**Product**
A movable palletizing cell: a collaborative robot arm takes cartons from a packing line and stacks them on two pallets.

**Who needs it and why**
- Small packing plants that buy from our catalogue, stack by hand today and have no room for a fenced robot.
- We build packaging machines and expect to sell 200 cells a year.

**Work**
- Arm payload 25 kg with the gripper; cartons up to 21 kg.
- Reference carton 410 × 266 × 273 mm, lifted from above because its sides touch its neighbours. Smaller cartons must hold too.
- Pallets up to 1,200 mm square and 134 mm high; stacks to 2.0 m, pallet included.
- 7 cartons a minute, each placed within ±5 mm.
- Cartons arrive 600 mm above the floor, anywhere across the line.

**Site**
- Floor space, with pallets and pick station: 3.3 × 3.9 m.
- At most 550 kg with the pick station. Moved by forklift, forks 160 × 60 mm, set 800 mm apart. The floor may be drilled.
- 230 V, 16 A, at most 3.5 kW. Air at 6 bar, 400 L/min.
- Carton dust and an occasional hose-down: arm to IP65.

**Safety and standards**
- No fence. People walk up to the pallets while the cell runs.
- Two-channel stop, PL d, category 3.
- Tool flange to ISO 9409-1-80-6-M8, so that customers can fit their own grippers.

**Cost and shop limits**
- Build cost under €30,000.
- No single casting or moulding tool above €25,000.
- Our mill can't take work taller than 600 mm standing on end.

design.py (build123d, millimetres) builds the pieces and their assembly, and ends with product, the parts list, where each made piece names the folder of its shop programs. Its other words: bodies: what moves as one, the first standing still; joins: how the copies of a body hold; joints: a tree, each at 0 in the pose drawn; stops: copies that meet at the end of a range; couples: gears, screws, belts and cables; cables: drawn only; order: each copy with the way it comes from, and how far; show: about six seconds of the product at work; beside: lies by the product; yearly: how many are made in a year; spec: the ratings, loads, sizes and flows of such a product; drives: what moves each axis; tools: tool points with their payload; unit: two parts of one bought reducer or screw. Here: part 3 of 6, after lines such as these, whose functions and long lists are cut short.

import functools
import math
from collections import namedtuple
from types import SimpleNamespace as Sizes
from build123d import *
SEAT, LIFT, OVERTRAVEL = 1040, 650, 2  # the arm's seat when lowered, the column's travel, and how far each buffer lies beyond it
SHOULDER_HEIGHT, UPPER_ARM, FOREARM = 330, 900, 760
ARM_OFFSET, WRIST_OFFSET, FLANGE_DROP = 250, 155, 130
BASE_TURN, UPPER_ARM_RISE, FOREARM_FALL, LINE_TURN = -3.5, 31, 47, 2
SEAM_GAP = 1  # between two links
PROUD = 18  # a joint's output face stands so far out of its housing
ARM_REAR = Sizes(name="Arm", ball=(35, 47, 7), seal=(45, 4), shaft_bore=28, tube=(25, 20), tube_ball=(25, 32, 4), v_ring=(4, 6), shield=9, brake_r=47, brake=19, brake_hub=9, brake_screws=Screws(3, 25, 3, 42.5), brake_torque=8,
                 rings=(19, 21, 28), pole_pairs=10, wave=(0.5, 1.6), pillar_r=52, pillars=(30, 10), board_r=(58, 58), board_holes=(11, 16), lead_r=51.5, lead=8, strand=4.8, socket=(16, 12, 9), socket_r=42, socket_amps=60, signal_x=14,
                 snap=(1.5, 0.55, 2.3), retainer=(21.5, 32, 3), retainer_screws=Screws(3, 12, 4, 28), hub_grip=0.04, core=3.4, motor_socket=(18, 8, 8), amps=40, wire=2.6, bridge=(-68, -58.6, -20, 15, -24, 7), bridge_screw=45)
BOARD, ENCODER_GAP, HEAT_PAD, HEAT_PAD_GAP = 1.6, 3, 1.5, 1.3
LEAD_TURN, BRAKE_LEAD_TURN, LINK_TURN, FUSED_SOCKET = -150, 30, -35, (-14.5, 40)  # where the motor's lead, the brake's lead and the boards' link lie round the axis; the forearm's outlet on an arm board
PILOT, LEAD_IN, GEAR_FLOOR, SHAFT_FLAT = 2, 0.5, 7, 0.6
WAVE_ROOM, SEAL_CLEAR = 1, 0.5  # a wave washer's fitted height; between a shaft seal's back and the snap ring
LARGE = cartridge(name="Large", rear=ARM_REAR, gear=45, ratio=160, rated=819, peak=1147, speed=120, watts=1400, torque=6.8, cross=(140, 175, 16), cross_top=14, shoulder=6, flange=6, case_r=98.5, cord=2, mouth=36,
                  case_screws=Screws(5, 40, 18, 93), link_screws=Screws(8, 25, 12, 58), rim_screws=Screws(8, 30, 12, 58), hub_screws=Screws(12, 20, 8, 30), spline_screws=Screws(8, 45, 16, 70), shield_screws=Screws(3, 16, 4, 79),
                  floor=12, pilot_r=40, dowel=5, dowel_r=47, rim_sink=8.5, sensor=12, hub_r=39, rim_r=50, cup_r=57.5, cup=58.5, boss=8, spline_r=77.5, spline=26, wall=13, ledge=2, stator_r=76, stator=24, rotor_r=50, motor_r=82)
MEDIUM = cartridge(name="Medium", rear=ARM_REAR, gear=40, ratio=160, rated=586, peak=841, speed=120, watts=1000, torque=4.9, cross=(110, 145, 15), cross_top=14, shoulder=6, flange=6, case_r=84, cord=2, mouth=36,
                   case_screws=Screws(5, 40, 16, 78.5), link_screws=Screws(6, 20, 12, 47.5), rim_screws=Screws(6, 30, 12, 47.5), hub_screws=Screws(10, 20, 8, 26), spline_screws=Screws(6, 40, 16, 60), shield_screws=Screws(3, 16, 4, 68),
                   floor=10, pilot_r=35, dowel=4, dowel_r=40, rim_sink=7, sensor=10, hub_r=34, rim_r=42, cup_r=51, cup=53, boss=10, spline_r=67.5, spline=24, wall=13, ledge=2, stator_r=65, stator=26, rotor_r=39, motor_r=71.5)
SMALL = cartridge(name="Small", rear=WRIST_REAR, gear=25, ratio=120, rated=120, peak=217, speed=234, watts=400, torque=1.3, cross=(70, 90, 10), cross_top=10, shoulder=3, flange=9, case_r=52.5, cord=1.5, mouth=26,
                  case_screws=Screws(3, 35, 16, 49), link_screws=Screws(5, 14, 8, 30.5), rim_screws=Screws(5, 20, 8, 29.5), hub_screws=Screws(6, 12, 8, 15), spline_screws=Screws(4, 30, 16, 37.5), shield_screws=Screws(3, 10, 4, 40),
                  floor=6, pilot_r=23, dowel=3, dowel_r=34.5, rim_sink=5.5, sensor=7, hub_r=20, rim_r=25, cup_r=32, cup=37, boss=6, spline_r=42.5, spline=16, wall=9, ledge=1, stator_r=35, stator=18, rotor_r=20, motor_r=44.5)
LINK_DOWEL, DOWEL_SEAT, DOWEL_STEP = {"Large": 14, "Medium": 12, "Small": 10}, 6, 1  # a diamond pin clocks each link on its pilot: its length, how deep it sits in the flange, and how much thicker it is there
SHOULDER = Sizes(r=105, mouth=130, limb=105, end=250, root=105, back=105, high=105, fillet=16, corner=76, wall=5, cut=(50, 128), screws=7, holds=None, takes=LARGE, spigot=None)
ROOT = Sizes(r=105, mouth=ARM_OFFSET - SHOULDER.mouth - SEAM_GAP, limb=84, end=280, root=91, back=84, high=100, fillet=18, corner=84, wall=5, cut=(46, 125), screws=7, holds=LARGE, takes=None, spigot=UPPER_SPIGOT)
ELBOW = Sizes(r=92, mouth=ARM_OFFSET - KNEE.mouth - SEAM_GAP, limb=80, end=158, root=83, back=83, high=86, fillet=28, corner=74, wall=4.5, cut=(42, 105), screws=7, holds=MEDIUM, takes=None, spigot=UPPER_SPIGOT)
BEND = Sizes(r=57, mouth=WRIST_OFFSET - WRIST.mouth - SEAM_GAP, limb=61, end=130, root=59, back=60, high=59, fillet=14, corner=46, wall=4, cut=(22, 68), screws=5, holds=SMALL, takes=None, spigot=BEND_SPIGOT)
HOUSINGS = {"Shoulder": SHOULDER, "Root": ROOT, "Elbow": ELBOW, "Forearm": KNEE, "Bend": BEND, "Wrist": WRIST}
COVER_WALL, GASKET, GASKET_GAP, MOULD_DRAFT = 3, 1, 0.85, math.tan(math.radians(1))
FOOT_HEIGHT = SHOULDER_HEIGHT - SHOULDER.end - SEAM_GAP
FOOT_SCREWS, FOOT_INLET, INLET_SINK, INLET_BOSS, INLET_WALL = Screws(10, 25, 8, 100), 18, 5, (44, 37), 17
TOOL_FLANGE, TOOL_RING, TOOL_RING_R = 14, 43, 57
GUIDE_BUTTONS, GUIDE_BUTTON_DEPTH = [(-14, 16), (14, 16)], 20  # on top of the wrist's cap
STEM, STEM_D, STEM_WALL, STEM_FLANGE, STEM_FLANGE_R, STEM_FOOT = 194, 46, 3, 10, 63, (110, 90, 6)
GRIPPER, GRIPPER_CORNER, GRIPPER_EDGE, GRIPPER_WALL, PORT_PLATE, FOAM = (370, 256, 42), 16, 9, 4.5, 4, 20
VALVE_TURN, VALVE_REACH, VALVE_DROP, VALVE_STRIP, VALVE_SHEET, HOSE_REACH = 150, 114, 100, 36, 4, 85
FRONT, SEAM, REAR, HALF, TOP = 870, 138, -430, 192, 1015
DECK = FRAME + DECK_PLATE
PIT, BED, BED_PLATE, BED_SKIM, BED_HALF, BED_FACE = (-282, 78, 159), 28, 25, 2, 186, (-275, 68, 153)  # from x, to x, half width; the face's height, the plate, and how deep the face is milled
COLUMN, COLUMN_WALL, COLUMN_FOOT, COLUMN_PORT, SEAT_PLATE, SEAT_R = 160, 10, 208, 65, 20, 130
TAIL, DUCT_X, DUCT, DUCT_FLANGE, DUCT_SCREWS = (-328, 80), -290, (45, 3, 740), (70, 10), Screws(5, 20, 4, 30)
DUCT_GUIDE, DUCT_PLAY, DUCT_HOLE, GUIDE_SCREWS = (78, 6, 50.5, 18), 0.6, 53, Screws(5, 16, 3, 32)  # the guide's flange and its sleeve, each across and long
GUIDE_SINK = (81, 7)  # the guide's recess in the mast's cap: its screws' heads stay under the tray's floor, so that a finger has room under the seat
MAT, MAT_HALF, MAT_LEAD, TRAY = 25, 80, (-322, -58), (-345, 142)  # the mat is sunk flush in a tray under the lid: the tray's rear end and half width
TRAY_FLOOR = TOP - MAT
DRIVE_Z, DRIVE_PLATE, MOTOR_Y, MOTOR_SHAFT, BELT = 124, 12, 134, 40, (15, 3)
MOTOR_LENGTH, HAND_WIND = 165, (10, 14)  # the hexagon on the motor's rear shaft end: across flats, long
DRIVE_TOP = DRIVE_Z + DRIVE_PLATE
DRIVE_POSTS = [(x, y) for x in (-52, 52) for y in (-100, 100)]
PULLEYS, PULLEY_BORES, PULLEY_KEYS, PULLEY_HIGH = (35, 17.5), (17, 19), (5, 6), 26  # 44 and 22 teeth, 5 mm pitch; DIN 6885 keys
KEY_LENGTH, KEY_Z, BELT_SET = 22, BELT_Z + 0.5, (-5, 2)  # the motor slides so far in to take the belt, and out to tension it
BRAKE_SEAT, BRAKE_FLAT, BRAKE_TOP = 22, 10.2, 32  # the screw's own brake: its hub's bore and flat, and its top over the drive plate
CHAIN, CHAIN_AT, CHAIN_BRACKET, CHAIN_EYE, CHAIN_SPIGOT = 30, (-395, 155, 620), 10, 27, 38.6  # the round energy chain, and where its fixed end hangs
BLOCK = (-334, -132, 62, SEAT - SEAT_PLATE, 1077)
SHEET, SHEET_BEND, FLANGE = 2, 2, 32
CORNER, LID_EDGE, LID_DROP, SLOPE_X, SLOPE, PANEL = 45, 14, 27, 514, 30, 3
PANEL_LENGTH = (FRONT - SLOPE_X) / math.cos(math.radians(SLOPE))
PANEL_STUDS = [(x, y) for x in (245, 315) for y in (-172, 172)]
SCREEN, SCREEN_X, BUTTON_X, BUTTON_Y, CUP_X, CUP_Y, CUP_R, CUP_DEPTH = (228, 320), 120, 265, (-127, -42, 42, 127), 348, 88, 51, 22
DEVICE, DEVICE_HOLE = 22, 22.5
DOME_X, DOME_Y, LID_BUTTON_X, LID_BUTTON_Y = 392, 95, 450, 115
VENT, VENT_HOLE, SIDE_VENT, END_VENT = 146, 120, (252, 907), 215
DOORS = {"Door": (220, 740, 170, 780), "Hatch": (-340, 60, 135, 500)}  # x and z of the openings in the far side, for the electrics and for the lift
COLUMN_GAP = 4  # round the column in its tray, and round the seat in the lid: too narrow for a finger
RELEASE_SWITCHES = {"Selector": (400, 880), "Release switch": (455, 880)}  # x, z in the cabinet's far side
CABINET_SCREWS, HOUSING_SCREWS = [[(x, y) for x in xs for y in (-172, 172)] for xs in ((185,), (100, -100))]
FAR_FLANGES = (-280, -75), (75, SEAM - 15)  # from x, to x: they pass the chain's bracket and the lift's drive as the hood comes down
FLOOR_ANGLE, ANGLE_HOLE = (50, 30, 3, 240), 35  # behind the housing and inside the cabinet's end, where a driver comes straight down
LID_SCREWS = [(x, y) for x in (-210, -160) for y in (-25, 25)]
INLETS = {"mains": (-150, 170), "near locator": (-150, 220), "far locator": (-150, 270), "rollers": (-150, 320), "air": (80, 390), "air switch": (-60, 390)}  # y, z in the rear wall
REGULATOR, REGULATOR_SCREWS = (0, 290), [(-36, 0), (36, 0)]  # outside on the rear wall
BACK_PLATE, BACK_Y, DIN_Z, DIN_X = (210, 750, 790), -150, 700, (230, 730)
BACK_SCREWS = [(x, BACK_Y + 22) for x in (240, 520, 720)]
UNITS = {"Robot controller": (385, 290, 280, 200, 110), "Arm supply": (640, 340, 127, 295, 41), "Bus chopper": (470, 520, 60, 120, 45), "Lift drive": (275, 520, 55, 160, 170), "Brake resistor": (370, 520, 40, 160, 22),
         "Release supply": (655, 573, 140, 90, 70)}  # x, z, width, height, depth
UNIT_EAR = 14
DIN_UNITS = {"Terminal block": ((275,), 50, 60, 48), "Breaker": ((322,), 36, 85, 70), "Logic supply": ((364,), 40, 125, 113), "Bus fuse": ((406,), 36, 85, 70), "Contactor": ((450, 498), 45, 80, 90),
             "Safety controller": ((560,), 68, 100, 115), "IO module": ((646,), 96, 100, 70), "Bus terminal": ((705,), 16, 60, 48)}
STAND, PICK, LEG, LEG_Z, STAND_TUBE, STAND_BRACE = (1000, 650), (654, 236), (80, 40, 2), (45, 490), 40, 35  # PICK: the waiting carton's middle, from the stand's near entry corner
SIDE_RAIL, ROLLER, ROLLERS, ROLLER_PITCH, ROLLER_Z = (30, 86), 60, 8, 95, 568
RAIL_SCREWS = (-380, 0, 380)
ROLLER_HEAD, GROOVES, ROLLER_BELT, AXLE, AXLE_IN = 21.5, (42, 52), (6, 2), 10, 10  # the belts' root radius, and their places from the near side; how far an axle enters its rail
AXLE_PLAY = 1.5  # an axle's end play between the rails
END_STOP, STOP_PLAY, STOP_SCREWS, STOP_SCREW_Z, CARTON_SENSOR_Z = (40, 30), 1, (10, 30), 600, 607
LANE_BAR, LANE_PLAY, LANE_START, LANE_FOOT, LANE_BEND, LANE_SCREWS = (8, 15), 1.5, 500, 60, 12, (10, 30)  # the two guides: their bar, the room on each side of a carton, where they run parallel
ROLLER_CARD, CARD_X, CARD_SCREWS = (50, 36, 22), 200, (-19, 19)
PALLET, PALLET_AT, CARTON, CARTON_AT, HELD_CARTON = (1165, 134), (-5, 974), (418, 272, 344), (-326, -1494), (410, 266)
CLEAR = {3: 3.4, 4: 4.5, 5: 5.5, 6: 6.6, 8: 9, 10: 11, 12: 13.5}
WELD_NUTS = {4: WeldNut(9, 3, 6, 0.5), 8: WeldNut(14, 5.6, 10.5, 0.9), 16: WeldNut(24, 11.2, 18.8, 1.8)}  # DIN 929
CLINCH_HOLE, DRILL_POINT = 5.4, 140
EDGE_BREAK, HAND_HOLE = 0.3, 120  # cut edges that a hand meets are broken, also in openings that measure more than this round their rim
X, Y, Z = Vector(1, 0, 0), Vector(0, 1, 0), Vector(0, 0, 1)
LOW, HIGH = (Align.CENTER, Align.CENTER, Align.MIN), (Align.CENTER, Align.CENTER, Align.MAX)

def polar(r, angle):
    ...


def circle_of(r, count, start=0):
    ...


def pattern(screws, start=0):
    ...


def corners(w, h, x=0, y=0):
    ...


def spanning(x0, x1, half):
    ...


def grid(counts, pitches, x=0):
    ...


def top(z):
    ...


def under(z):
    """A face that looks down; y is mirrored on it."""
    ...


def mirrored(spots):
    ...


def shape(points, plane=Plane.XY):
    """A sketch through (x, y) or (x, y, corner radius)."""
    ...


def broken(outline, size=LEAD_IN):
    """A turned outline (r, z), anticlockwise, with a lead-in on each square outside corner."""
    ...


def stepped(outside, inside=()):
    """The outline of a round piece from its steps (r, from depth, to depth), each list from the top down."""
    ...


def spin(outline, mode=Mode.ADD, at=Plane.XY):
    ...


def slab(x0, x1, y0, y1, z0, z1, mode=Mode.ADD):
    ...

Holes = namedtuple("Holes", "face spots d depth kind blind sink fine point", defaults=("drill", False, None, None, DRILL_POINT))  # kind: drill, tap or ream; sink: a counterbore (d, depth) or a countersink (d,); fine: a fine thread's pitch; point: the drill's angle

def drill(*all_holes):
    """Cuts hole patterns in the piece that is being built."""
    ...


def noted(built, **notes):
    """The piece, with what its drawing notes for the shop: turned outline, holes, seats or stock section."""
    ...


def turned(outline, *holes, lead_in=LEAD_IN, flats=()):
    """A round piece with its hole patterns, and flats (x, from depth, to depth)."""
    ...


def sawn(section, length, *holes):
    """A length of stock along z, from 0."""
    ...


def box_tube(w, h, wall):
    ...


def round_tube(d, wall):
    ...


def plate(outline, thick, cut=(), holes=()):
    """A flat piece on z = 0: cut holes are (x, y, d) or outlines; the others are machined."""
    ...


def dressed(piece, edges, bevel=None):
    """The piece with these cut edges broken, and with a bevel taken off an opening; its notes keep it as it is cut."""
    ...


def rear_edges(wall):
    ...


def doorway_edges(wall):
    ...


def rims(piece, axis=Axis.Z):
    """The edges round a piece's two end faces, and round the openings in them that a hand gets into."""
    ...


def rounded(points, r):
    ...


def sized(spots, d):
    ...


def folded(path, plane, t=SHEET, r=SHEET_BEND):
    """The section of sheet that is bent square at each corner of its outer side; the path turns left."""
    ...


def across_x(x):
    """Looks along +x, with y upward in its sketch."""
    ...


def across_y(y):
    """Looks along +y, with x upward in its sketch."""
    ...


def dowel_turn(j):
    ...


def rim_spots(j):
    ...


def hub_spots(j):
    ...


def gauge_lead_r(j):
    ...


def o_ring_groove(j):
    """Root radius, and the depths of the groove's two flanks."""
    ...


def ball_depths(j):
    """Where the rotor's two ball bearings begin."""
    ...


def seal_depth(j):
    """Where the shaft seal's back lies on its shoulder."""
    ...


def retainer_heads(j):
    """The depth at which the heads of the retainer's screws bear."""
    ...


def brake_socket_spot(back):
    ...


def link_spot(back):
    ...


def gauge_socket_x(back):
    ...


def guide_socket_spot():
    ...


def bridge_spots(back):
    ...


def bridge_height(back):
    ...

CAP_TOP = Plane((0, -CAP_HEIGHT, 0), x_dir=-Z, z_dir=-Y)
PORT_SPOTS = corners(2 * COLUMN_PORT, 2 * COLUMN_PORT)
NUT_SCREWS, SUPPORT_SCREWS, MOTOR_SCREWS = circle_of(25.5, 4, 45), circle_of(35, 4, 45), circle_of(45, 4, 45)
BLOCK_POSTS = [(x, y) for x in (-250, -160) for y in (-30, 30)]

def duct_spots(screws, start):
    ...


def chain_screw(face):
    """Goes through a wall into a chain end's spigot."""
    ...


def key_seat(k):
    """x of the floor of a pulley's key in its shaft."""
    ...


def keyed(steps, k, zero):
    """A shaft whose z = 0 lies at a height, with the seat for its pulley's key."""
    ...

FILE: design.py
def make_screw_brake():
    """Spring-applied, on top of the screw's support: it holds the column if the belt fails. z = 0 on the drive plate."""
    outline = stepped([(43, -BRAKE_TOP, -15)], [(17, -BRAKE_TOP, -25), (31, -25, -21), (28.05, -21, -15)])
    return turned(outline, Holes(top(BRAKE_TOP), SUPPORT_SCREWS, CLEAR[6], BRAKE_TOP - 15, sink=(11, 6)))


def make_screw_brake_disc():
    with BuildPart() as part:
        spin(broken(stepped([(15.5, -30, -24.5), (30, -24.5, -22)]), 0.3))
        with BuildSketch(top(22)):
            Circle(BRAKE_SEAT / 2)
            split(bisect_by=Plane.YZ.offset(BRAKE_FLAT), keep=Keep.BOTTOM)
        extrude(amount=8, mode=Mode.SUBTRACT)
    return part.part


def make_screw_support(sleeve):
    """A flanged unit with a pair of angular contact bearings: its housing, or its inner sleeve."""
    if sleeve:
        return turned(stepped([(16, -22, -20), (14, -20, 12), (16, 12, 14)], [(10, -22, 14)]))
    return turned(stepped([(28, -19.9, -15), (42, -15, 0), (28.48, 0, 11.9)], [(14.05, -19.9, 11.9)]), Holes(top(15), SUPPORT_SCREWS, CLEAR[6], 15))


def make_drive_plate():
    """Faced on both sides. The motor sits in slots, and is pushed outward to tension the belt."""
    middle, travel = MOTOR_Y + sum(BELT_SET) / 2, (BELT_SET[1] - BELT_SET[0]) / 2
    face, slots = top(DRIVE_PLATE), Sizes(spots=[(x, y + middle) for x, y in MOTOR_SCREWS], width=6, travel=travel)
    holes = [Holes(face, SUPPORT_SCREWS, 6, DRIVE_PLATE, "tap"), Holes(face, DRIVE_POSTS, CLEAR[8], DRIVE_PLATE)]
    with BuildPart() as part:
        with BuildSketch() as flat:
            add(shape(rounded(corners(130, 296, 0, 33), 8)))
            Circle(28.7, mode=Mode.SUBTRACT)
            with Locations((0, middle)):
                SlotCenterToCenter(2 * travel, 70.4, 90, mode=Mode.SUBTRACT)
        extrude(amount=DRIVE_PLATE)
        with BuildSketch():
            with Locations(slots.spots):
                SlotCenterToCenter(2 * travel, slots.width, 90)
        extrude(amount=DRIVE_PLATE, mode=Mode.SUBTRACT)
        drill(*holes)
    return noted(part, flat=flat.sketch, thick=DRIVE_PLATE, holes=holes, slots=slots)


def make_drive_post():
    """The four are ground to length together, within 0.02."""
    return sawn(round_tube(20, 5.5), DRIVE_Z - BED)


def make_lift_motor():
    with BuildPart() as part:
        with BuildSketch():
            RectangleRounded(80, 80, 6)
        extrude(amount=8)
        with BuildSketch():
            RegularPolygon(39, 8, major_radius=False, rotation=22.5)
        extrude(amount=MOTOR_LENGTH)
        Cylinder(35, 3, align=HIGH)
        drill(Holes(top(8), MOTOR_SCREWS, CLEAR[5], 8), Holes(under(-3), [(0, 0)], 19.1, 12), Holes(top(MOTOR_LENGTH), [(0, 0)], 13.1, 70))
        with Locations((0, 0, 9)):
            Cylinder(22.1, 90.2, align=LOW, mode=Mode.SUBTRACT)
    return part.part


def make_lift_rotor():
    """Its shaft is the 80 mm frame's: 19 x 40, with a key. A ratchet on its rear end winds the lift through the hatch, against both shut brakes: 6 N m, 5 mm a turn."""
    with BuildPart() as part:
        add(keyed([(6.5, -MOTOR_LENGTH - 2, -99.1), (22, -99.1, -9.1)], 1, DRIVE_TOP))
        with BuildSketch(top(MOTOR_LENGTH + 2)):
            RegularPolygon(HAND_WIND[0] / 2, 6, major_radius=False)
        extrude(amount=HAND_WIND[1])
    return part.part


def pulley_thread(bore):
    return Holes(across_x(16.5), [(-BELT[0] - 5.5, 0)], 4, 16.5 - bore / 2 + 1)


def make_pulley(k):
    """A toothed pulley with a keyway and a hub for a set screw; the belt begins at z = 0. Only the motor's has flanges: the belt slides on to the other."""
    w, r, bore, key, high = BELT[0] + 0.5, PULLEYS[k], PULLEY_BORES[k], PULLEY_KEYS[k], PULLEY_HIGH - 1.5
    rim = [(r + 3, -w - 1, -w), (r, -w, 0.5), (r + 3, 0.5, 1.5)] if k else [(r, -w - 1, 1.5)]
    with BuildPart() as part:
        spin(broken(stepped([(16.5, -high, -w - 1), *rim], [(bore / 2, -high, 1.5)]), 0.3))
        slab(key_seat(k) - key - 0.3, 0, -key / 2 - 0.01, key / 2 + 0.01, -1.5, high, Mode.SUBTRACT)
        drill(pulley_thread(bore))
    return part.part

def make_belt():
    with BuildPart() as part:
        for grow, mode in ((BELT[1], Mode.ADD), (0, Mode.SUBTRACT)):
            (big, small), lean = (r + grow for r in PULLEYS), math.degrees(math.asin((PULLEYS[0] - PULLEYS[1]) / MOTOR_Y))
            a, b = Vector(polar(big, lean)), Vector(polar(small, lean)) + Y * MOTOR_Y
            with BuildSketch():
                with BuildLine():
                    ThreePointArc(a, (0, -big), (-a.X, a.Y))
                    Line((-a.X, a.Y), (-b.X, b.Y))
                    ThreePointArc((-b.X, b.Y), (0, MOTOR_Y + small), b)
                    Line(b, a)
                make_face()
            extrude(amount=BELT[0], dir=Z, mode=mode)
    return part.part


def make_seat_plate():
    """The round seat under the foot, with a tail that carries the outlet block and the cable duct."""
    with BuildSketch() as outline:
        Circle(SEAT_R)
        add(shape(rounded(corners(-TAIL[0] - 60, TAIL[1], (TAIL[0] - 60) / 2), 8)))
    face, t = top(SEAT_PLATE), SEAT_PLATE
    holes = [Holes(face, PORT_SPOTS, CLEAR[10], t, sink=(17.5, 11)), Holes(under(0), pattern(FOOT_SCREWS, 22.5), CLEAR[10], t, sink=(17.5, 11)), Holes(face, [(FOOT_SCREWS.r + 5, 0)], 8, 12, "ream", True), Holes(face, BLOCK_POSTS, 4, 8, "tap", True),
             Holes(face, [(DUCT_X, 0)], DUCT[0] + 0.3, t, sink=(DUCT_FLANGE[0] + 0.2, DUCT_FLANGE[1])), Holes(top(t - DUCT_FLANGE[1]), duct_spots(DUCT_SCREWS, 45), DUCT_SCREWS.d, t - DUCT_FLANGE[1], "tap")]
    blank = plate(outline.sketch, t, holes=holes)
    return dressed(blank, rims(blank))


def make_cable_duct():
    return sawn(round_tube(*DUCT[:2]), DUCT[2], chain_screw(Plane((-DUCT[0] / 2, 0, CHAIN_BRACKET / 2), z_dir=-X)))


def make_duct_flange():
    """Welded on the duct, and let flush into the top of the seat's tail."""
    d, thick = DUCT_FLANGE
    return turned(stepped([(d / 2, 0, thick)], [(DUCT[0] / 2 + 0.05, 0, thick)]), Holes(top(0), pattern(DUCT_SCREWS, 45), CLEAR[DUCT_SCREWS.d], thick))


def make_duct_guide():
    """A plain bearing on the mast's cap that takes the chain's side pull; its wide holes let it centre on the duct. z = 0 on the floor of its recess."""
    d, thick, sleeve, length = DUCT_GUIDE
    return turned(stepped([(d / 2, -thick, 0), (sleeve / 2, 0, length)], [((DUCT[0] + DUCT_PLAY) / 2, -thick, length)]), Holes(top(thick), pattern(GUIDE_SCREWS), CLEAR[6], thick))


def mat_outline(grow):
    """Round the seat, the outlet block and its hose's fitting."""
    with BuildSketch() as outline:
        Circle(SEAT_R + grow)
        add(shape(rounded(spanning(BLOCK[0] - grow, 0, MAT_HALF + grow), 5 + grow)))
    return outline.sketch


def make_safety_mat():
    """A foam bumper, flush with the lid wherever the seat and the outlet block come down. It trips within 5 mm and gives 12 more; under it the hard gap stays 30 mm."""
    return plate(mat_outline(COLUMN_GAP - 1), MAT, [column_opening(), (DUCT_X, 0, DUCT_GUIDE[0] + 4), *sized(LID_SCREWS, 11)])


def make_mat_tray():
    """Welded under the lid's opening, and screwed on the mast's cap."""
    (x0, w), x1, z0, z1 = TRAY, SEAM - 1, TRAY_FLOOR - SHEET, TOP - SHEET
    face = top(TRAY_FLOOR)
    with BuildPart() as part:
        extrude(folded([(-w, z1), (-w, z0), (w, z0), (w, z1)], Plane.YZ.offset(x0 + 5)), x1 - x0 - 10, dir=X)
        for path in ([(x0, z1), (x0, z0), (x0 + 5, z0)], [(x1 - 5, z0), (x1, z0), (x1, z1)]):
            extrude(folded(path, Plane.XZ), w - 5, both=True)
        extrude(shape(column_opening(), face), SHEET, dir=-Z, mode=Mode.SUBTRACT)
        drill(Holes(face, [(DUCT_X, 0)], GUIDE_SINK[0], SHEET), Holes(face, LID_SCREWS, CLEAR[5], SHEET), Holes(face, [MAT_LEAD], 8, SHEET))
    return noted(part, thick=SHEET)


def column_opening():
    return rounded(corners(COLUMN + 2 * COLUMN_GAP, COLUMN + 2 * COLUMN_GAP), 8)


def block_openings():
    """x and z of the hose's gland and of the pendant's socket."""
    return (-205, 1046), (-290, 1050)


def make_outlet_block():
    """A hood over the seat's tail; the hose leaves its near side."""
    x0, x1, w, z0, z1 = BLOCK
    with BuildPart() as part:
        extrude(folded([(w, z0), (w, z1), (-w, z1), (-w, z0)], Plane.YZ.offset(x0 + 5)), x1 - x0 - 5, dir=X)
        extrude(folded([(x0 + 5, z1), (x0, z1), (x0, z0)], Plane.XZ), w - 5, both=True)
        drill(Holes(top(z1), BLOCK_POSTS, CLEAR[4], SHEET), Holes(Plane.XZ.offset(w), block_openings(), DEVICE_HOLE, SHEET))
    return noted(part, thick=SHEET)


# ================================================================== cabinet and column housing
PANEL_FACE = Plane((SLOPE_X, 0, TOP), x_dir=(math.cos(math.radians(SLOPE)), 0, -math.sin(math.radians(SLOPE))), z_dir=(math.sin(math.radians(SLOPE)), 0, math.cos(math.radians(SLOPE))))
WALL_FOOT, WALL_TOP = DECK + SHEET + SHEET_BEND, TOP - LID_DROP
VENT_FACES = [Plane((SIDE_VENT[0], -HALF, SIDE_VENT[1]), x_dir=X, z_dir=-Y), Plane((FRONT, 0, END_VENT), x_dir=Y, z_dir=X), Plane((SIDE_VENT[0], HALF, SIDE_VENT[1]), x_dir=-X, z_dir=Y)]
VENT_SCREWS = corners(VENT - 14, VENT - 14)
VENT_THREADS = Holes(under(0), VENT_SCREWS, 4, 7)


def opening(name):
    """A door's face, the size of its opening, and its screws."""
    x0, x1, z0, z1 = DOORS[name]
    return Sizes(face=Plane(((x0 + x1) / 2, HALF, (z0 + z1) / 2), x_dir=-X, z_dir=Y), size=(x1 - x0, z1 - z0), screws=grid((2, 3), (x1 - x0 + 20, (z1 - z0) / 2 - 35)))


def cut_opening(name):
    door = opening(name)
    extrude(shape(rounded(corners(*door.size), 8), door.face), SHEET, dir=-Y, mode=Mode.SUBTRACT)
    drill(Holes(door.face, door.screws, WELD_NUTS[4].hole, SHEET))


def under_panel(points, radius, plane, way):
    """Sheet along a path with round corners, cut to the panel's slope with its edge left square."""
    with BuildLine(plane) as path:
        FilletPolyline(*points, radius=radius)
    faces = [Face.extrude(edge, way).split(PANEL_FACE.offset(-PANEL), Keep.BOTTOM) for edge in path.wire().order_edges()]
    return Solid.thicken(Shell(faces), SHEET)


def floor_flanges(start, end):
    """Both side walls turn in at the deck."""
    return [Solid.extrude(folded(path, Plane.YZ.offset(start)).face(), X * (end - start)) for path in ([(-HALF, WALL_FOOT + 5), (-HALF, DECK), (FLANGE - HALF, DECK)], [(HALF - FLANGE, DECK), (HALF, DECK), (HALF, WALL_FOOT + 5)])]


def make_cabinet_shell():
    """Sides and operator's end in one sheet, with flanges for the deck and the panel."""
    start, end, edge = PANEL_STUDS[0][0] - 25, PANEL_STUDS[-1][0] + 25, Plane(PANEL_FACE.origin, x_dir=Y, z_dir=PANEL_FACE.x_dir)
    low = -PANEL - SHEET - SHEET_BEND - 2
    with BuildPart() as part:
        add(under_panel([(SEAM, -HALF), (FRONT, -HALF), (FRONT, HALF), (SEAM, HALF)], CORNER, top(WALL_FOOT), Z * (WALL_TOP - WALL_FOOT)))
        extrude(shape(corners(2 * HALF + 2, 20, 0, low + 10), edge.offset(start - SHEET)), end - start + 2 * SHEET, dir=edge.z_dir, mode=Mode.SUBTRACT)
        for path in ([(HALF, low), (HALF, -PANEL), (HALF - FLANGE, -PANEL)], [(FLANGE - HALF, -PANEL), (-HALF, -PANEL), (-HALF, low)]):
            extrude(folded(path, edge.offset(start)), end - start, dir=edge.z_dir)
        add(floor_flanges(SEAM + 20, FRONT - CORNER - 20))
        for face in VENT_FACES:
            extrude(shape(rounded(corners(VENT_HOLE, VENT_HOLE), 8), face), SHEET, dir=-face.z_dir, mode=Mode.SUBTRACT)
        cut_opening("Door")
        drill(*(Holes(face, VENT_SCREWS, CLEAR[4], SHEET) for face in VENT_FACES), Holes(top(DECK + SHEET), CABINET_SCREWS, 7.5, SHEET), Holes(PANEL_FACE.offset(-PANEL), PANEL_STUDS, 5.5, SHEET),
              Holes(across_y(HALF), [(z, x) for x, z in RELEASE_SWITCHES.values()], DEVICE_HOLE, SHEET))
    shell = noted(part, thick=SHEET)
    foot = shell.edges().filter_by_position(Axis.Z, WALL_FOOT - 0.1, WALL_FOOT + 0.1).filter_by_position(Axis.X, FRONT - CORNER - 15, FRONT + 1)
    slope = [edge for edge in shell.edges() if all(abs(PANEL_FACE.to_local_coords(edge @ t).Z + PANEL) < 0.01 for t in (0, 1)) and (abs(edge.center().Y) > HALF - 0.1 or edge.center().X > FRONT - 0.1)]
    return dressed(shell, [*rear_edges(shell), *foot, *slope, *doorway_edges(shell)])


def lid_path():
    return [(HALF, WALL_TOP), (HALF, TOP), (-HALF, TOP), (-HALF, WALL_TOP)]


def make_cabinet_lid():
    with BuildPart() as part:
        add(under_panel(lid_path(), LID_EDGE, Plane.YZ.offset(SEAM), X * (FRONT - SEAM)))
        drill(Holes(top(TOP), [(x, side * y) for x, y in ((DOME_X, DOME_Y), (LID_BUTTON_X, LID_BUTTON_Y)) for side in (-1, 1)], DEVICE_HOLE, SHEET))
    lid = noted(part, thick=SHEET)
    return dressed(lid, lid.faces().sort_by(Axis.X)[0].edges())


def screen_screws():
    return corners(SCREEN[0] - 12, SCREEN[1] - 60, SCREEN_X)


def make_panel():
    """x runs down the slope."""
    outline = [(-4, -HALF, 26), (PANEL_LENGTH, -HALF, CORNER + 3), (PANEL_LENGTH, HALF, CORNER + 3), (-4, HALF, 26)]
    cut = [rounded(corners(SCREEN[0] - 26, SCREEN[1] - 20, SCREEN_X), 4), *sized([(BUTTON_X, y) for y in BUTTON_Y], DEVICE_HOLE), *sized([(CUP_X, -CUP_Y), (CUP_X, CUP_Y)], 2 * CUP_R - 8.6), *sized(screen_screws(), CLEAR[3])]
    blank = plate(outline, PANEL, cut, [Holes(top(PANEL), PANEL_STUDS, 4, PANEL)])
    return dressed(blank, rims(blank))


def make_switch_cup():
    """Sinks a red switch into the panel, and insulates it."""
    r = CUP_R - 4.5
    return turned(stepped([(CUP_R, -2, 0), (r, 0, CUP_DEPTH + 3)], [(r - 2, -2, CUP_DEPTH), (DEVICE_HOLE / 2, CUP_DEPTH, CUP_DEPTH + 3)]))


def screen_threads():
    return Holes(under(0), [(x - SCREEN_X, y) for x, y in screen_screws()], 3, 5)


def make_screen():
    with BuildPart() as part:
        extrude(shape(rounded(corners(*SCREEN), 14)), 6)
        chamfer(part.edges().group_by(Axis.Z)[-1], 1)
        extrude(shape(rounded(corners(SCREEN[0] - 28, SCREEN[1] - 22), 4)), -36)
        drill(screen_threads())
    return part.part


def device(head, deep=30, bore=0):
    """A 22 mm panel device: its head's outline (r, z) from the panel up, on a threaded barrel."""
    return turned([(bore, -deep), (DEVICE / 2, -deep), (DEVICE / 2, 0), *head, (bore, head[-1][1])], lead_in=0)


def make_button():
    return device([(14, 0), (14, 1.5), (12.5, 3), (10, 3), (10, 2), (9.5, 2), (9, 3.5)])


def make_selector():
    with BuildPart() as part:
        add(device([(15, 0), (15, 6), (13, 9)]))
        slab(-13, 13, -3.5, 3.5, 9, 19)
    return part.part


def make_release_switch():
    """A guarded button that opens the chosen joint's brake while it is held."""
    return device([(16, 0), (16, 12), (13, 12), (13, 5), (10, 6)])


def make_stop_button():
    return device([(15, 0), (15, 10), (11, 12), (11, 18), (20, 20), (20, 28), (16, 32), (8, 34)], 45)


def make_main_switch():
    with BuildPart() as part:
        add(device([(26, 0), (26, 12), (22, 16)], 45))
        extrude(shape([(-34, -7, 4), (34, -7, 4), (34, 7, 4), (-34, 7, 4)], top(12)), 20)
    return part.part


def make_dome():
    return device([(23, 0), (23, 12), (21, 13), *((x, 29 + z) for x, z in (polar(21, a) for a in range(0, 90, 15)))], 14)


def make_gland():
    return device([(14, 0), (14, 6), (12, 7), (12, 18), (9, 22)], 10, 5.7)


def make_pendant_socket():
    with BuildPart() as part:
        add(device([(12, 0), (12, 1)], 10))
        Box(34, 28, 3, align=LOW)
        slab(-11, 11, -8, 8, 1, 3, Mode.SUBTRACT)
    return part.part


def make_vent():
    """A louvred filter with its fan behind it; y is up."""
    with BuildPart() as part:
        extrude(shape(rounded(corners(VENT, VENT), 4)), 8)
        extrude(shape(rounded(corners(VENT_HOLE - 2, VENT_HOLE - 2), 8)), -45)
        with BuildSketch(Plane.YZ):
            with GridLocations(9.5, 0, 13, 1):
                Polygon((-3.5, 8), (2.5, 8), (6, 1), (1, 1), align=None)
        extrude(amount=VENT / 2 - 11, both=True, mode=Mode.SUBTRACT)
        drill(Holes(under(-45), [(0, 0)], VENT_HOLE - 10, 46.5), VENT_THREADS)
    return part.part


def make_door(name):
    """A screwed service cover on the far side."""
    door = opening(name)
    blank = plate(rounded(corners(door.size[0] + 40, door.size[1] + 40), 12), SHEET, sized(door.screws, 5))
    return dressed(blank, rims(blank))


def make_earth_tab():
    """Welded on, and left bare; its wire has a self-locking push-on receptacle."""
    with BuildPart() as part:
        Cylinder(4, 1.5, align=LOW)
        Box(6.3, 0.8, 11, align=LOW)
    return part.part


def make_floor_angle():
    w, h, wall, length = FLOOR_ANGLE
    return sawn({"type": "angle", "w": w, "h": h, "wall": wall}, length, Holes(across_y(wall), [(length / 2 + side * CUP_Y, ANGLE_HOLE) for side in (-1, 1)], 7.5, wall))


REGULATOR_FACE = Plane((REAR, *REGULATOR), x_dir=-Y, z_dir=-X)


def make_air_regulator():
    """Knob, gauge, bowl and pressure switch on a block with two ears; y is up. It drains outside, away from the electrics."""
    upright = Plane((0, 0, 35), x_dir=X, z_dir=Y)
    with BuildPart() as part:
        Box(86, 30, 2, align=LOW)
        Box(54, 50, 62, align=LOW)
        spin(broken(stepped([(17, -65, -25), (23, -25, 95), (5, 95, 110)]), 2), at=upright)
        Cylinder(19, 76, align=LOW)
        slab(27, 47, 8, 25, 14, 34)
        drill(Holes(top(2), REGULATOR_SCREWS, CLEAR[4], 2))
    return part.part


def make_housing_shell():
    """The lift's near side, with a flange that stiffens its front edge, and the rear wall, which rises into the end of the lid. Walls and lid are welded into one hood."""
    w = HALF - SHEET - SHEET_BEND - 1
    with BuildPart() as part:
        extrude(folded([(REAR, HALF - SHEET), (REAR, -HALF), (SEAM - 1, -HALF), (SEAM - 1, FLANGE - HALF)], top(WALL_FOOT)), WALL_TOP - WALL_FOOT, dir=Z)
        extrude(shape([(-w, WALL_TOP - 5), (w, WALL_TOP - 5), (w, TOP - SHEET - 0.5, 11), (-w, TOP - SHEET - 0.5, 11)], Plane.YZ.offset(REAR)), SHEET, dir=X)
        add(floor_flanges(REAR + 50, SEAM - 15)[0])
        drill(Holes(top(DECK + SHEET), HOUSING_SCREWS, 7.5, SHEET), Holes(Plane.YZ.offset(REAR + SHEET), list(INLETS.values()), DEVICE_HOLE, SHEET), Holes(REGULATOR_FACE, REGULATOR_SCREWS, WELD_NUTS[4].hole, SHEET))
    shell = noted(part, thick=SHEET)
    rear = shell.edges().filter_by_position(Axis.X, REAR - 1, REAR + SHEET + 1).filter_by(Axis.Y).group_by(Axis.Z)
    return dressed(shell, [*rear[0], *rear[-1]])


def make_housing_side():
    """The far side, welded to the rear wall: a brake can't fold so deep a U."""
    with BuildPart() as part:
        extrude(folded([(SEAM - 1, HALF - FLANGE), (SEAM - 1, HALF), (REAR, HALF)], top(WALL_FOOT)), WALL_TOP - WALL_FOOT, dir=Z)
        add([floor_flanges(start, end)[1] for start, end in FAR_FLANGES])
        cut_opening("Hatch")
        drill(Holes(top(DECK + SHEET), HOUSING_SCREWS, 7.5, SHEET))
    side = noted(part, thick=SHEET)
    return dressed(side, [*rear_edges(side), *doorway_edges(side)])


def make_housing_lid():
    with BuildPart() as part:
        extrude(folded(lid_path(), Plane.YZ.offset(REAR), r=LID_EDGE - SHEET), SEAM - 1 - REAR, dir=X)
        extrude(Pos(0, 0, TOP) * mat_outline(COLUMN_GAP), SHEET, dir=-Z, mode=Mode.SUBTRACT)
    lid = noted(part, thick=SHEET)
    mouth = Solid.make_loft([Pos(0, 0, TOP + rise) * mat_outline(COLUMN_GAP + EDGE_BREAK + rise).wire() for rise in (-SHEET / 2, SHEET / 2)], True)
    return dressed(lid, rims(lid, Axis.X), mouth)


BACK_FACE = Plane((0, BACK_Y + SHEET, 0), x_dir=Z, z_dir=Y)  # spots on it are (z, x)


def unit_screws(name):
    x, z, w, h, _ = UNITS[name]
    return corners(h + UNIT_EAR, w - 24, z, x) if w > 100 else [(z + side * (h + UNIT_EAR) / 2, x) for side in (-1, 1)]


def din_screws():
    return [(DIN_Z, DIN_X[0] + 10), (DIN_Z, DIN_X[1] - 10)]


def clinch_spots():
    return din_screws() + [spot for name in UNITS for spot in unit_screws(name)]


def make_back_plate():
    """Carries the controller and its supplies; each is screwed on from the door's side, into clinch nuts."""
    x0, x1, high = BACK_PLATE
    with BuildPart() as part:
        extrude(folded([(BACK_Y, high), (BACK_Y, DECK), (BACK_Y + 36, DECK)], Plane.YZ.offset(x0)), x1 - x0, dir=X)
        for path in ([(x0 - 6, BACK_Y + 25), (x0 - 6, BACK_Y), (x0, BACK_Y)], [(x1, BACK_Y), (x1 + 6, BACK_Y), (x1 + 6, BACK_Y + 25)]):
            extrude(folded(path, top(DECK + 30)), high - DECK - 30, dir=Z)
        drill(Holes(BACK_FACE, clinch_spots(), CLINCH_HOLE, SHEET), Holes(top(DECK + SHEET), BACK_SCREWS, 7.5, SHEET))
    return noted(part, thick=SHEET)


def make_unit(name):
    """A boxed unit on the back plate, with ribs on its front and an ear at each end; x is up."""
    x, z, w, h, deep = UNITS[name]
    with BuildPart() as part:
        Box(h, w, deep, align=LOW)
        chamfer(part.edges().group_by(Axis.Z)[-1], 2)
        with BuildSketch(top(deep)):
            with GridLocations(12, 0, 6, 1):
                Rectangle(5, w - 16)
        extrude(amount=-2, mode=Mode.SUBTRACT)
        Box(h + 2 * UNIT_EAR, w, SHEET, align=LOW)
        drill(Holes(top(SHEET), [(a - z, b - x) for a, b in unit_screws(name)], CLEAR[4], SHEET))
    return part.part


def make_din_rail():
    """EN 60715, 35 x 7.5; x across, y along."""
    side = [(13.5, 0), (13.5, 6.5), (17.5, 6.5), (17.5, 7.5), (12.5, 7.5), (12.5, 1)]
    with BuildPart() as part:
        extrude(shape(side + [(-x, z) for x, z in side[::-1]], Plane.XZ), (DIN_X[1] - DIN_X[0]) / 2, both=True)
        drill(Holes(top(1), [(0, x - sum(DIN_X) / 2) for _, x in din_screws()], CLEAR[4], 1))
    return part.part


def make_din_unit(name):
    """A module with a hook on each edge of the rail; x is up."""
    _, w, h, deep = DIN_UNITS[name]
    side = [(17.5, 7.5), (17.5, 6.5), (16.9, 6.5), (16.9, 6), (18, 3), (19.5, 3), (19.5, 14), (20.5, 14), (20.5, 3), (h / 2, 3), (h / 2, 0.7 * deep), (22, 0.7 * deep), (22, deep)]
    with BuildPart() as part:
        extrude(shape(side + [(-x, z) for x, z in side[::-1]], Plane.XZ), w / 2, both=True)
    return part.part


# ================================================================== roller stand
ROLLER_X = [STAND[0] / 2 + (k - (ROLLERS - 1) / 2) * ROLLER_PITCH for k in range(ROLLERS)]
FRAME_TOP, ROLLER_TOP = LEG_Z[1] + STAND_TUBE, ROLLER_Z + ROLLER / 2
RAIL_TOP, CLEAR_WIDTH = FRAME_TOP + SIDE_RAIL[1], STAND[1] - 2 * SIDE_RAIL[0]
STOP_X, LANE_Z = PICK[0] + HELD_CARTON[0] / 2 + STOP_PLAY, RAIL_TOP - LANE_BAR[1] / 2


def make_leg():
    tube = sawn(box_tube(*LEG), LEG_Z[1] - LEG_Z[0])
    return dressed(tube, rims(tube))


def make_leg_plate():
    return plate(rounded(corners(*LEG[:2]), 3), 6, [(0, 0, WELD_NUTS[16].hole)])


def make_top_tube():
    """The side rail's screws go in through its underside, and the rollers' drive card hangs there."""
    spots, below = [STAND[0] / 2 + x for x in RAIL_SCREWS], Plane.XZ.offset(STAND_TUBE / 2)
    tube = sawn(box_tube(STAND_TUBE, STAND_TUBE, 2), STAND[0], Holes(across_y(STAND_TUBE / 2), [(along, 0) for along in spots], CLEAR[6], 2), Holes(below, [(0, along) for along in spots], 13, 2),
                Holes(below, [(0, CARD_X + x) for x in CARD_SCREWS], 3, 2, "tap"))
    return dressed(tube, rims(tube))


def make_long_brace():
    return sawn(box_tube(STAND_BRACE, STAND_BRACE, 2), STAND[0] - 2 * LEG[0])


def make_cross_brace():
    return sawn(box_tube(STAND_BRACE, STAND_BRACE, 2), STAND[1] - 2 * LEG[1])


def make_side_rail(far):
    """An extrusion: a box for the rollers' axles under a channel that opens outward (-x); y is up."""
    w, high = SIDE_RAIL
    outline = [(0, 0), (w, 0), (w, high), (0, high), (0, high - 7), (3, high - 7), (3, high - 3), (w - 3, high - 3), (w - 3, 48), (3, 48), (3, 52), (0, 52)]
    section = {"type": "polygon", "outline": outline, "holes": [[(3, 6), (w - 3, 6), (w - 3, 45), (3, 45)]]}
    inside, spots = Plane.YZ.offset(w), lambda z, xs: [(z - FRAME_TOP, STAND[0] - x if far else x) for x in xs]
    holes = [Holes(inside, spots(ROLLER_Z, ROLLER_X), AXLE + 0.2, 3), Holes(Plane.XZ, [(STAND_TUBE / 2, STAND[0] / 2 + x) for x in RAIL_SCREWS], 6, 6, "tap"),
             Holes(inside, spots(STOP_SCREW_Z, [STOP_X + x for x in STOP_SCREWS]), CLEAR[6], 3), Holes(inside, spots(LANE_Z, LANE_SCREWS), CLEAR[4], 3)]
    motor = Holes(Plane((0, 0, 0), x_dir=-Y, z_dir=-X), [(-y, z) for y, z in spots(ROLLER_Z, ROLLER_X[:1])], CLEAR[6], 3)
    rail = sawn(section, STAND[0], *holes, *[motor] * far)
    return dressed(rail, rims(rail))


def make_roller():
    """A shell on its own bearings, with two grooves for ribbed belts at the near end; z = 0 on the near rail's web, and depths run across the stand."""
    a, b = (y - SIDE_RAIL[0] for y in GROOVES)
    rim, half, head = ROLLER_HEAD + 3, ROLLER_BELT[0] / 2 + 0.5, b + 7
    outside = [(rim, 6, a - half), (ROLLER_HEAD, a - half, a + half), (rim, a + half, b - half), (ROLLER_HEAD, b - half, b + half), (rim, b + half, head), (ROLLER / 2, head, CLEAR_WIDTH - 4)]
    return turned(stepped(outside, [(AXLE / 2 + 0.05, 6, CLEAR_WIDTH - 4)]))


AXLE_THREAD = Holes(under(-CLEAR_WIDTH - SIDE_RAIL[0] + 3), [(0, 0)], 6, 15)


def make_axle(motor):
    """The motor roller's is longer: a screw draws it against the far rail's outer wall, which takes its torque. Its lead leaves the near collar."""
    r, end, gap = AXLE / 2, CLEAR_WIDTH + (SIDE_RAIL[0] - 3 if motor else AXLE_IN), AXLE_PLAY if motor else AXLE_PLAY / 2
    return turned(stepped([(r, -AXLE_IN, gap), (9, gap, 5.95), (r, 5.95, CLEAR_WIDTH - 3.95), (9, CLEAR_WIDTH - 3.95, CLEAR_WIDTH - gap), (r, CLEAR_WIDTH - gap, end)]), *[AXLE_THREAD] * motor)


def make_roller_belt():
    """Elastic, stretched from one roller to the next."""
    with BuildPart() as part:
        with BuildSketch():
            SlotCenterToCenter(ROLLER_PITCH, 2 * (ROLLER_HEAD + ROLLER_BELT[1]))
            SlotCenterToCenter(ROLLER_PITCH, 2 * ROLLER_HEAD, mode=Mode.SUBTRACT)
        extrude(amount=ROLLER_BELT[0] / 2, both=True)
    return part.part


def make_roller_card():
    """Runs the motor roller until the carton sensor is covered; it hangs from z = 0."""
    with BuildPart() as part:
        extrude(shape(rounded(corners(*ROLLER_CARD[:2]), 3)), -ROLLER_CARD[2])
        drill(Holes(top(0), [(x, 0) for x in CARD_SCREWS], CLEAR[3], ROLLER_CARD[2]))
    return part.part


def lane(far):
    """The corners of a guide's middle line, in the stand's plan: along its rail, slanting in to the carton's lane, along that, and out along the end stop."""
    t, side = LANE_BAR[0], 1 if far else -1
    rail, edge = STAND[1] / 2 + side * (CLEAR_WIDTH - t) / 2, PICK[1] + side * (HELD_CARTON[1] / 2 + LANE_PLAY + t / 2)
    return [(0, rail), (LANE_FOOT, rail), (LANE_START, edge), (STOP_X - t / 2, edge), (STOP_X - t / 2, edge + side * LANE_FOOT)]


def lane_screws(far):
    """Where a guide is screwed to the end stop, across the stand."""
    return [lane(far)[-1][1] - (y if far else -y) for y in LANE_SCREWS]


def make_carton_guide(far):
    """Flat bar on edge, bent to suit the carton: it steers one from anywhere between the rails into the lane. It lies no higher than they do."""
    (t, high), path = LANE_BAR, lane(far)
    foot = Plane((0, path[0][1] + (-t if far else t) / 2, 0), x_dir=X, z_dir=-Y if far else Y)
    holes = [Holes(foot, [(x, 0) for x in LANE_SCREWS], CLEAR[4], t, sink=(9.2,)), Holes(Plane((STOP_X - t, 0, 0), x_dir=Y, z_dir=-X), [(y, 0) for y in lane_screws(far)], CLEAR[5], t)]
    with BuildPart() as part:
        with BuildLine():
            FilletPolyline(*path, radius=LANE_BEND)
        with BuildSketch(Plane.YZ):
            with Locations((path[0][1], 0)):
                Rectangle(t, high)
        sweep()
        drill(*holes)
    return noted(part, section={"type": "rect", "w": t, "h": high}, path=path, holes=holes)


def make_end_stop():
    """The rollers drive the carton against it; z runs from the far rail to the near one, and y is up."""
    (wide, high), middle = END_STOP, RAIL_TOP - END_STOP[1] / 2
    face, ends = Plane((-wide / 2, 0, 0), x_dir=Z, z_dir=-X), [(x - wide / 2, STOP_SCREW_Z - middle) for x in STOP_SCREWS]
    spot = lambda y, z: (STAND[1] - SIDE_RAIL[0] - y, z - middle)
    return sawn({"type": "rect", "w": wide, "h": high}, CLEAR_WIDTH, Holes(top(CLEAR_WIDTH), ends, 6, 16, "tap", True), Holes(under(0), mirrored(ends), 6, 16, "tap", True),
                Holes(face, [spot(y, LANE_Z) for far in (False, True) for y in lane_screws(far)], 5, 12, "tap", True), Holes(face, [spot(PICK[1], CARTON_SENSOR_Z)], 12, wide, "tap", fine=1))


def make_carton_sensor():
    """Screwed into the end stop from behind up to its collar, so that its lens lies 4 mm under the face."""
    return turned(stepped([(6, -20, -4), (8.5, -4, 0), (6, 0, END_STOP[0] - 4)]))


# ================================================================== what the cell works on
def make_pallet():
    size, high = PALLET
    with BuildPart() as part:
        extrude(shape(rounded(corners(size, size), 14)), high)
        with BuildSketch():
            with Locations((-344, 0), (344, 0)):
                Rectangle(198, size + 2)
            with Locations((0, -344), (0, 344)):
                Rectangle(size + 2, 198)
        extrude(amount=56, mode=Mode.SUBTRACT)
    return part.part


def make_carton(length, width, high):
    with BuildPart() as part:
        Box(length, width, high, align=LOW)
        chamfer(part.edges(), 3)
    return part.part


# ================================================================== where the pieces go, in their order of assembly
PLACES, BODIES, JOINS, ORDER, CABLES, SCREW_NAMES = {}, {"frame": []}, [], [], [], {}
SCREW_KINDS = {"cap": ("Cap screw", "ISO4762"), "button": ("Button screw", "ISO7380"), "flat": ("Countersunk screw", "ISO10642"), "set": ("Set screw", "ISO4026")}


def listed(vector):
    return [round(v, 4) + 0.0 for v in vector]


def point(at, *xyz):
    return (at * Pos(*xyz)).position


def way(at, direction):
    return point(at, *direction) - at.position


def frame(origin, x, y):
    return Plane(origin, x_dir=x, z_dir=Vector(x).cross(y)).location


def place(name, body, places):
    """Notes copies of a piece, and gives their names."""
    known, places = PLACES.setdefault(name, []), places if isinstance(places, list) else [places]
    names = [f"{name}-{len(known) + k + 1}" for k in range(len(places))]
    known += places
    BODIES.setdefault(body, []).extend(names)
    return names


def step(steps, copies, come=None, travel=150, **more):
    """come: the way from which they are put in, or a list of moves from their place outward."""
    moves = {} if come is None else {"path": [listed(move) for move in come]} if isinstance(come, list) else {"from": listed(come), "travel": travel}
    steps.append({"put": copies, **moves, **more})


def fit(steps, name, body, places, come=None, travel=150, join=None, **more):
    names = place(name, body, places)
    step(steps, names, come, travel, **more)
    JOINS.extend([copy, *join] for copy in names if join)
    return names[0] if len(names) == 1 else names


def screw(steps, body, face, spots, d, length, kind="cap", travel=150, path=None, **more):
    """Screws whose heads bear on a face."""
    name, at = f"{SCREW_KINDS[kind][0]} M{d}x{length}", face.location if isinstance(face, Plane) else face
    SCREW_NAMES[name] = (d, length, kind)
    return fit(steps, name, body, [at * Pos(*spot) for spot in spots], path or way(at, Z), travel, **more)


def group(name):
    """The steps of something that is built aside."""
    return {"group": name, "steps": []}


def bring(steps, built, come=None, travel=150):
    steps.append(built)
    step(steps, ["@" + built["group"]], come, travel)


def on(at, face):
    return at * face.location


def cable(d, finish, *through):
    """through: (body, frame, point, direction), the last two in that frame."""
    CABLES.append({"d": d, "finish": finish, "through": [[body, listed(point(at, *spot)), listed(way(at, Vector(heading).normalized()))] for body, at, spot, heading in through]})


def mount_device(steps, name, at, wall, body="frame"):
    """A panel device from outside, and its ring nut from behind."""
    fit(steps, name, body, at, way(at, Z), 70)
    fit(steps, "Ring nut", body, at * Pos(0, 0, -wall - 5), way(at, -Z), 50)


def weld_nuts(steps, host, d, face, spots):
    """On the face of a wall that is too thin for a thread."""
    fit(steps, f"Weld nut M{d}", "frame", [face * Pos(*spot) for spot in spots], way(face, Z), 20, (host, "weld"))


def earth_tab(steps, host, name, at):
    fit(steps, "Earth tab", "frame", at, way(at, Z), 20, (host, "weld"))
    EARTHS[name] = at


def fit_door(steps, name):
    door, tabbed = opening(name), group(name.lower())
    earth_tab(tabbed["steps"], fit(tabbed["steps"], name, "frame", door.face.location), name, on(door.face.location, under(0)) * Pos(40 - door.size[0] / 2, 40 - door.size[1] / 2))
    bring(steps, tabbed, Y, 300)
    screw(steps, "frame", door.face.offset(SHEET), door.screws, 4, 8, "button", 300)


def door_nuts(steps, wall, name):
    weld_nuts(steps, wall, 4, on(opening(name).face.location, under(-SHEET)), opening(name).screws)


HERE, EARTHS = Location(), {}
ARM = Rot(0, 0, BASE_TURN)
UP_ARM, DOWN_ARM = Vector(-math.cos(math.radians(UPPER_ARM_RISE)), 0, math.sin(math.radians(UPPER_ARM_RISE))), Vector(-math.cos(math.radians(FOREARM_FALL)), 0, -math.sin(math.radians(FOREARM_FALL)))
AXIS_2 = Z * (SEAT + SHOULDER_HEIGHT)
AXIS_3 = AXIS_2 + UP_ARM * UPPER_ARM
AXIS_4 = AXIS_3 + DOWN_ARM * FOREARM
AT = {"Shoulder": ARM * frame(AXIS_2, Y, -Z), "Root": ARM * frame(AXIS_2 + Y * ARM_OFFSET, -Y, UP_ARM), "Elbow": ARM * frame(AXIS_3 + Y * ARM_OFFSET, -Y, -UP_ARM),
      "Forearm": ARM * frame(AXIS_3, Y, DOWN_ARM), "Bend": ARM * frame(AXIS_4, -Y, -DOWN_ARM), "Wrist": ARM * frame(AXIS_4 - Y * WRIST_OFFSET, Y, -Z)}
WRIST_POINT = AT["Wrist"].position
TOOL_AT = Pos(WRIST_POINT - Z * FLANGE_DROP) * Rot(0, 0, LINE_TURN + VALVE_TURN + 180)
GRIPPER_AT = Pos(WRIST_POINT - Z * (FLANGE_DROP + STEM_FLANGE + STEM + STEM_FOOT[2])) * Rot(0, 0, LINE_TURN)
TOOL_POINT = point(GRIPPER_AT, 0, 0, -GRIPPER[2] - GASKET_GAP - PORT_PLATE - FOAM)
STAND_FRAME = Pos(TOOL_POINT.X, TOOL_POINT.Y) * Rot(0, 0, LINE_TURN) * Pos(-PICK[0], -PICK[1])
FOOT_AT = Pos(0, 0, SEAT)
GUIDE_BUTTON_AT = [on(AT["Wrist"], CAP_TOP) * Pos(*spot) for spot in GUIDE_BUTTONS]

TOOL_FLANGE_AT = TOOL_AT * Pos(0, 0, TOOL_FLANGE) * Rot(180, 0, 0)


def taken(name):
    """The output flange that a housing is screwed to."""
    return on(AT[name], across_x(HOUSINGS[name].mouth - PROUD + SEAM_GAP)) * Rot(180, 0, 0)


Joint = namedtuple("Joint", "name sizes case output at out_at")
JOINTS = [Joint("base", LARGE, "shoulder", "column", on(AT["Shoulder"], across_y(SHOULDER.end + PROUD)), FOOT_AT * Pos(0, 0, FOOT_HEIGHT - PROUD + SEAM_GAP) * Rot(180, 0, 0)),
          Joint("shoulder", LARGE, "upper arm", "shoulder", on(AT["Root"], across_x(ROOT.mouth + PROUD)), taken("Shoulder")),
          Joint("elbow", MEDIUM, "upper arm", "forearm", on(AT["Elbow"], across_x(ELBOW.mouth + PROUD)), taken("Forearm")),
          Joint("wrist", SMALL, "forearm", "wrist", on(AT["Bend"], across_x(BEND.mouth + PROUD)), taken("Wrist")),
          Joint("tool", SMALL, "wrist", "tool", on(AT["Wrist"], across_y(FLANGE_DROP - TOOL_FLANGE)), TOOL_FLANGE_AT)]
DRIVES, COUPLES = [], []


def fit_cartridge(steps, joint):
    """Builds a joint on the bench, and screws it into its housing."""
    j, at, out_at, case, output, spinning = joint.sizes, joint.at, joint.out_at, joint.case, joint.output, f"{joint.name} rotor"
    back, front, size, end = j.rear, way(at, Z), j.name, j.rear.name
    deep = lambda t, base=at: base * Pos(0, 0, -t)
    behind = lambda t: on(at, under(-t))

    out = group(f"{joint.name} output")
    flange = fit(out["steps"], f"{size} output flange", output, out_at)
    fit(out["steps"], f"{size} link dowel", output, out_at * Rot(0, 0, dowel_turn(j)) * Pos(j.dowel_r, 0, -DOWEL_SEAT), front, 30, (flange, "press"))
    fit(out["steps"], "Gauge seal", output, out_at * Pos(-gauge_lead_r(j), 0, 3), front, 30, (flange, "press"))
    crossed = place(f"{size} crossed bearing inner", output, out_at) + place(f"{size} crossed bearing outer", case, at)
    step(out["steps"], crossed, -front, 50)
    gauged = group(f"{joint.name} sensor")
    sensor = fit(gauged["steps"], f"{size} torque sensor", output, out_at)
    fit(gauged["steps"], f"{size} gauge ring", output, out_at, front, 20, (sensor, "glue"))
    bring(out["steps"], gauged, -front, 40)
    screw(out["steps"], output, deep(j.rim_sink, out_at), rim_spots(j), *j.rim_screws[:2], travel=60)
    cup = fit(out["steps"], f"{size} flexspline", output, out_at, -front, 40)
    screw(out["steps"], output, on(out_at, under(-j.sensor_end - j.boss)), hub_spots(j), *j.hub_screws[:2], travel=90)
    tube = fit(out["steps"], f"{size} cable tube", output, on(out_at, under(0)), -front, 120, (flange, "glue"))
    if joint is JOINTS[-1]:
        fit(out["steps"], "Bore plug", output, out_at * Pos(0, 0, 3), front, 30, (tube, "press"))
    fit(out["steps"], f"{end} V-ring", output, deep(j.spline_top + 3, out_at), -front, 130, (tube, "press"))

    rotor, outer_rings = group(f"{joint.name} shaft"), []
    shaft = fit(rotor["steps"], f"{size} rotor shaft", spinning, at)
    magnets = fit(rotor["steps"], f"{size} rotor", spinning, at, front, 90, (shaft, "glue"))
    fit(rotor["steps"], f"{end} retainer", case, deep(j.retainer_end), front, 90)
    for t, side in zip(ball_depths(j), (1, -1)):
        rings = place(f"{end} ball bearing inner", spinning, deep(t)) + place(f"{end} ball bearing outer", case, deep(t))
        step(rotor["steps"], rings, front * side, 60)
        JOINS.append([rings[0], shaft, "press"])
        outer_rings.append(rings[1])
    fit(rotor["steps"], f"{end} snap ring", spinning, deep(ball_depths(j)[0]), front, 60, (shaft, "snap"))

    built = group(f"{joint.name} joint")
    s = built["steps"]
    motor = fit(s, f"{size} motor case", case, at)
    stator = fit(s, f"{size} stator", case, at, -front, 70, (motor, "glue"))
    bring(s, rotor, -front, 120)
    JOINS.append([outer_rings[0], motor, "press"])
    screw(s, case, deep(retainer_heads(j)), pattern(back.retainer_screws, 45), *back.retainer_screws[:2], travel=60)
    fit(s, f"{end} wave washer", case, deep(ball_depths(j)[1] + back.ball[2] + WAVE_ROOM / 2), -front, 50)
    shield = fit(s, f"{size} end shield", case, at, -front, 60)
    screw(s, case, behind(j.shield_end), pattern(j.shield_screws, 45), *j.shield_screws[:2], travel=60)
    fit(s, f"{end} lead bush", case, deep(j.case_end - 1.5) * Pos(*polar(back.lead_r, LEAD_TURN)), -front, 30, (shield, "press"))
    brake = place(f"{end} brake", case, deep(j.shield_end)) + place(f"{end} brake disc", spinning, deep(j.shield_end))
    step(s, brake, -front, 50)
    JOINS.append([brake[1], shaft, "glue"])
    screw(s, case, behind(j.brake_end), pattern(back.brake_screws, 60), *back.brake_screws[:2], travel=60)
    hubbed, centring = group(f"{joint.name} encoder hub"), deep(j.ring_end - 3 - back.tube_ball[2])
    hub = fit(hubbed["steps"], f"{end} encoder hub", spinning, deep(j.ring_end), join=(shaft, "press"))
    rings = place(f"{end} tube bearing inner", output, centring) + place(f"{end} tube bearing outer", spinning, centring)
    step(hubbed["steps"], rings, -front, 30)
    JOINS.append([rings[1], hub, "press"])
    bring(s, hubbed, -front, 40)  # the shaft's bare front end stands on the anvil, so no bearing carries the press's force
    fit(s, f"{end} shaft seal", case, behind(seal_depth(j)), front, 50, (motor, "press"))
    wave = fit(s, f"{size} wave generator", spinning, at, front, 50, (shaft, "glue"))
    fit(s, f"{size} circular spline", case, at, front, 50)
    gear = fit(s, f"{size} gear case", case, at, front, 60)
    screw(s, case, deep(j.spline_top - GEAR_FLOOR), pattern(j.spline_screws), *j.spline_screws[:2], travel=120)
    bring(s, out, front, 220)
    JOINS.extend([copy, seat, "press"] for copy, seat in zip(crossed, (flange, gear)))
    JOINS.append([rings[0], tube, "glue"])
    fit(s, f"{end} motor encoder", spinning, deep(j.ring_end), -front, 30, (hub, "glue"))
    fit(s, f"{end} output encoder", output, deep(j.ring_end), -front, 30, (tube, "glue"))

    posts, link, lower, upper = [Pos(*spot) for spot in circle_of(back.pillar_r, 3)], Pos(*link_spot(back)), deep(j.drive_board), behind(j.drive_board + BOARD)
    fit(s, f"{end} long pillar", case, [behind(j.shield_end) * post for post in posts], -front, 50)
    sensing = group(f"{joint.name} sensor board")
    board = fit(sensing["steps"], f"{end} sensor board", case, deep(j.sensor_board + BOARD))
    fit(sensing["steps"], f"{end} board link", case, on(at * link, under(-j.sensor_board - BOARD)), -front, 20, (board, "solder"))
    fit(sensing["steps"], "Lead socket", case, behind(j.sensor_board + BOARD) * Pos(gauge_socket_x(back), 0) * Rot(0, 0, 90), -front, 20, (board, "solder"))
    bring(s, sensing, -front, 30)
    fit(s, f"{end} short pillar", case, [behind(j.sensor_board + BOARD) * post for post in posts], -front, 30)
    bridge = fit(s, f"{end} heat bridge", case, behind(j.shield_end) * frame((0, back.bridge[3], 0), X, Z), -front, 60)
    screw(s, case, behind(j.shield_end + bridge_height(back) - 3), bridge_spots(back), 3, back.bridge_screw, travel=60)
    fit(s, f"{end} heat pad", case, behind(j.drive_board - HEAT_PAD), -front, 20, (bridge, "glue"))
    boarded, sides = group(f"{joint.name} drive board"), (back.socket_r, -back.socket_r)
    board = fit(boarded["steps"], f"{end} drive board", case, behind(j.drive_board))
    sockets = [(f"{end} board link", lower * link), (f"{end} motor socket", upper * Rot(0, 0, -LEAD_TURN) * Pos(back.lead_r, 0) * Rot(0, 0, 90)), ("Brake socket", upper * Pos(*brake_socket_spot(back))),
               *((f"{end} bus socket", upper * Pos(0, y)) for y in sides), *(("End socket" if joint is JOINTS[-1] and y > 0 else "Signal socket", upper * Pos(back.signal_x, y)) for y in sides),
               ("Wrist bus socket", upper * Pos(*FUSED_SOCKET)) if back is ARM_REAR else ("Lead socket", upper * Pos(*guide_socket_spot()))]
    for name, spot in sockets:
        fit(boarded["steps"], name, case, spot, way(spot, Z), 20, (board, "solder"))
    bring(s, boarded, -front, 30)
    screw(s, case, upper, circle_of(back.pillar_r, 3), 3, 6, "button", 30)
    fit(s, f"{size} O-ring", case, deep(sum(o_ring_groove(j)[1:]) / 2), in_place="opened")

    bring(steps, built, front, 230)
    clamp = fit(steps, f"{size} clamp ring", case, at, front, 40)
    fit(steps, f"{size} lip seal", case, at, front, 40, (clamp, "press"))
    screw(steps, case, deep(j.clamp_top), pattern(j.case_screws), *j.case_screws[:2], travel=70)

    DRIVES.append({"joint": joint.name, "by": [stator, magnets], "rated": j.rated, "peak": j.peak, "speed": j.speed, "brake": True})
    COUPLES.append({"follows": spinning, "drive": joint.name, "ratio": j.ratio * (1 if joint.name in ("base", "shoulder") else -1), "between": [wave, cup], "unit": True})
    motor_leads(joint)
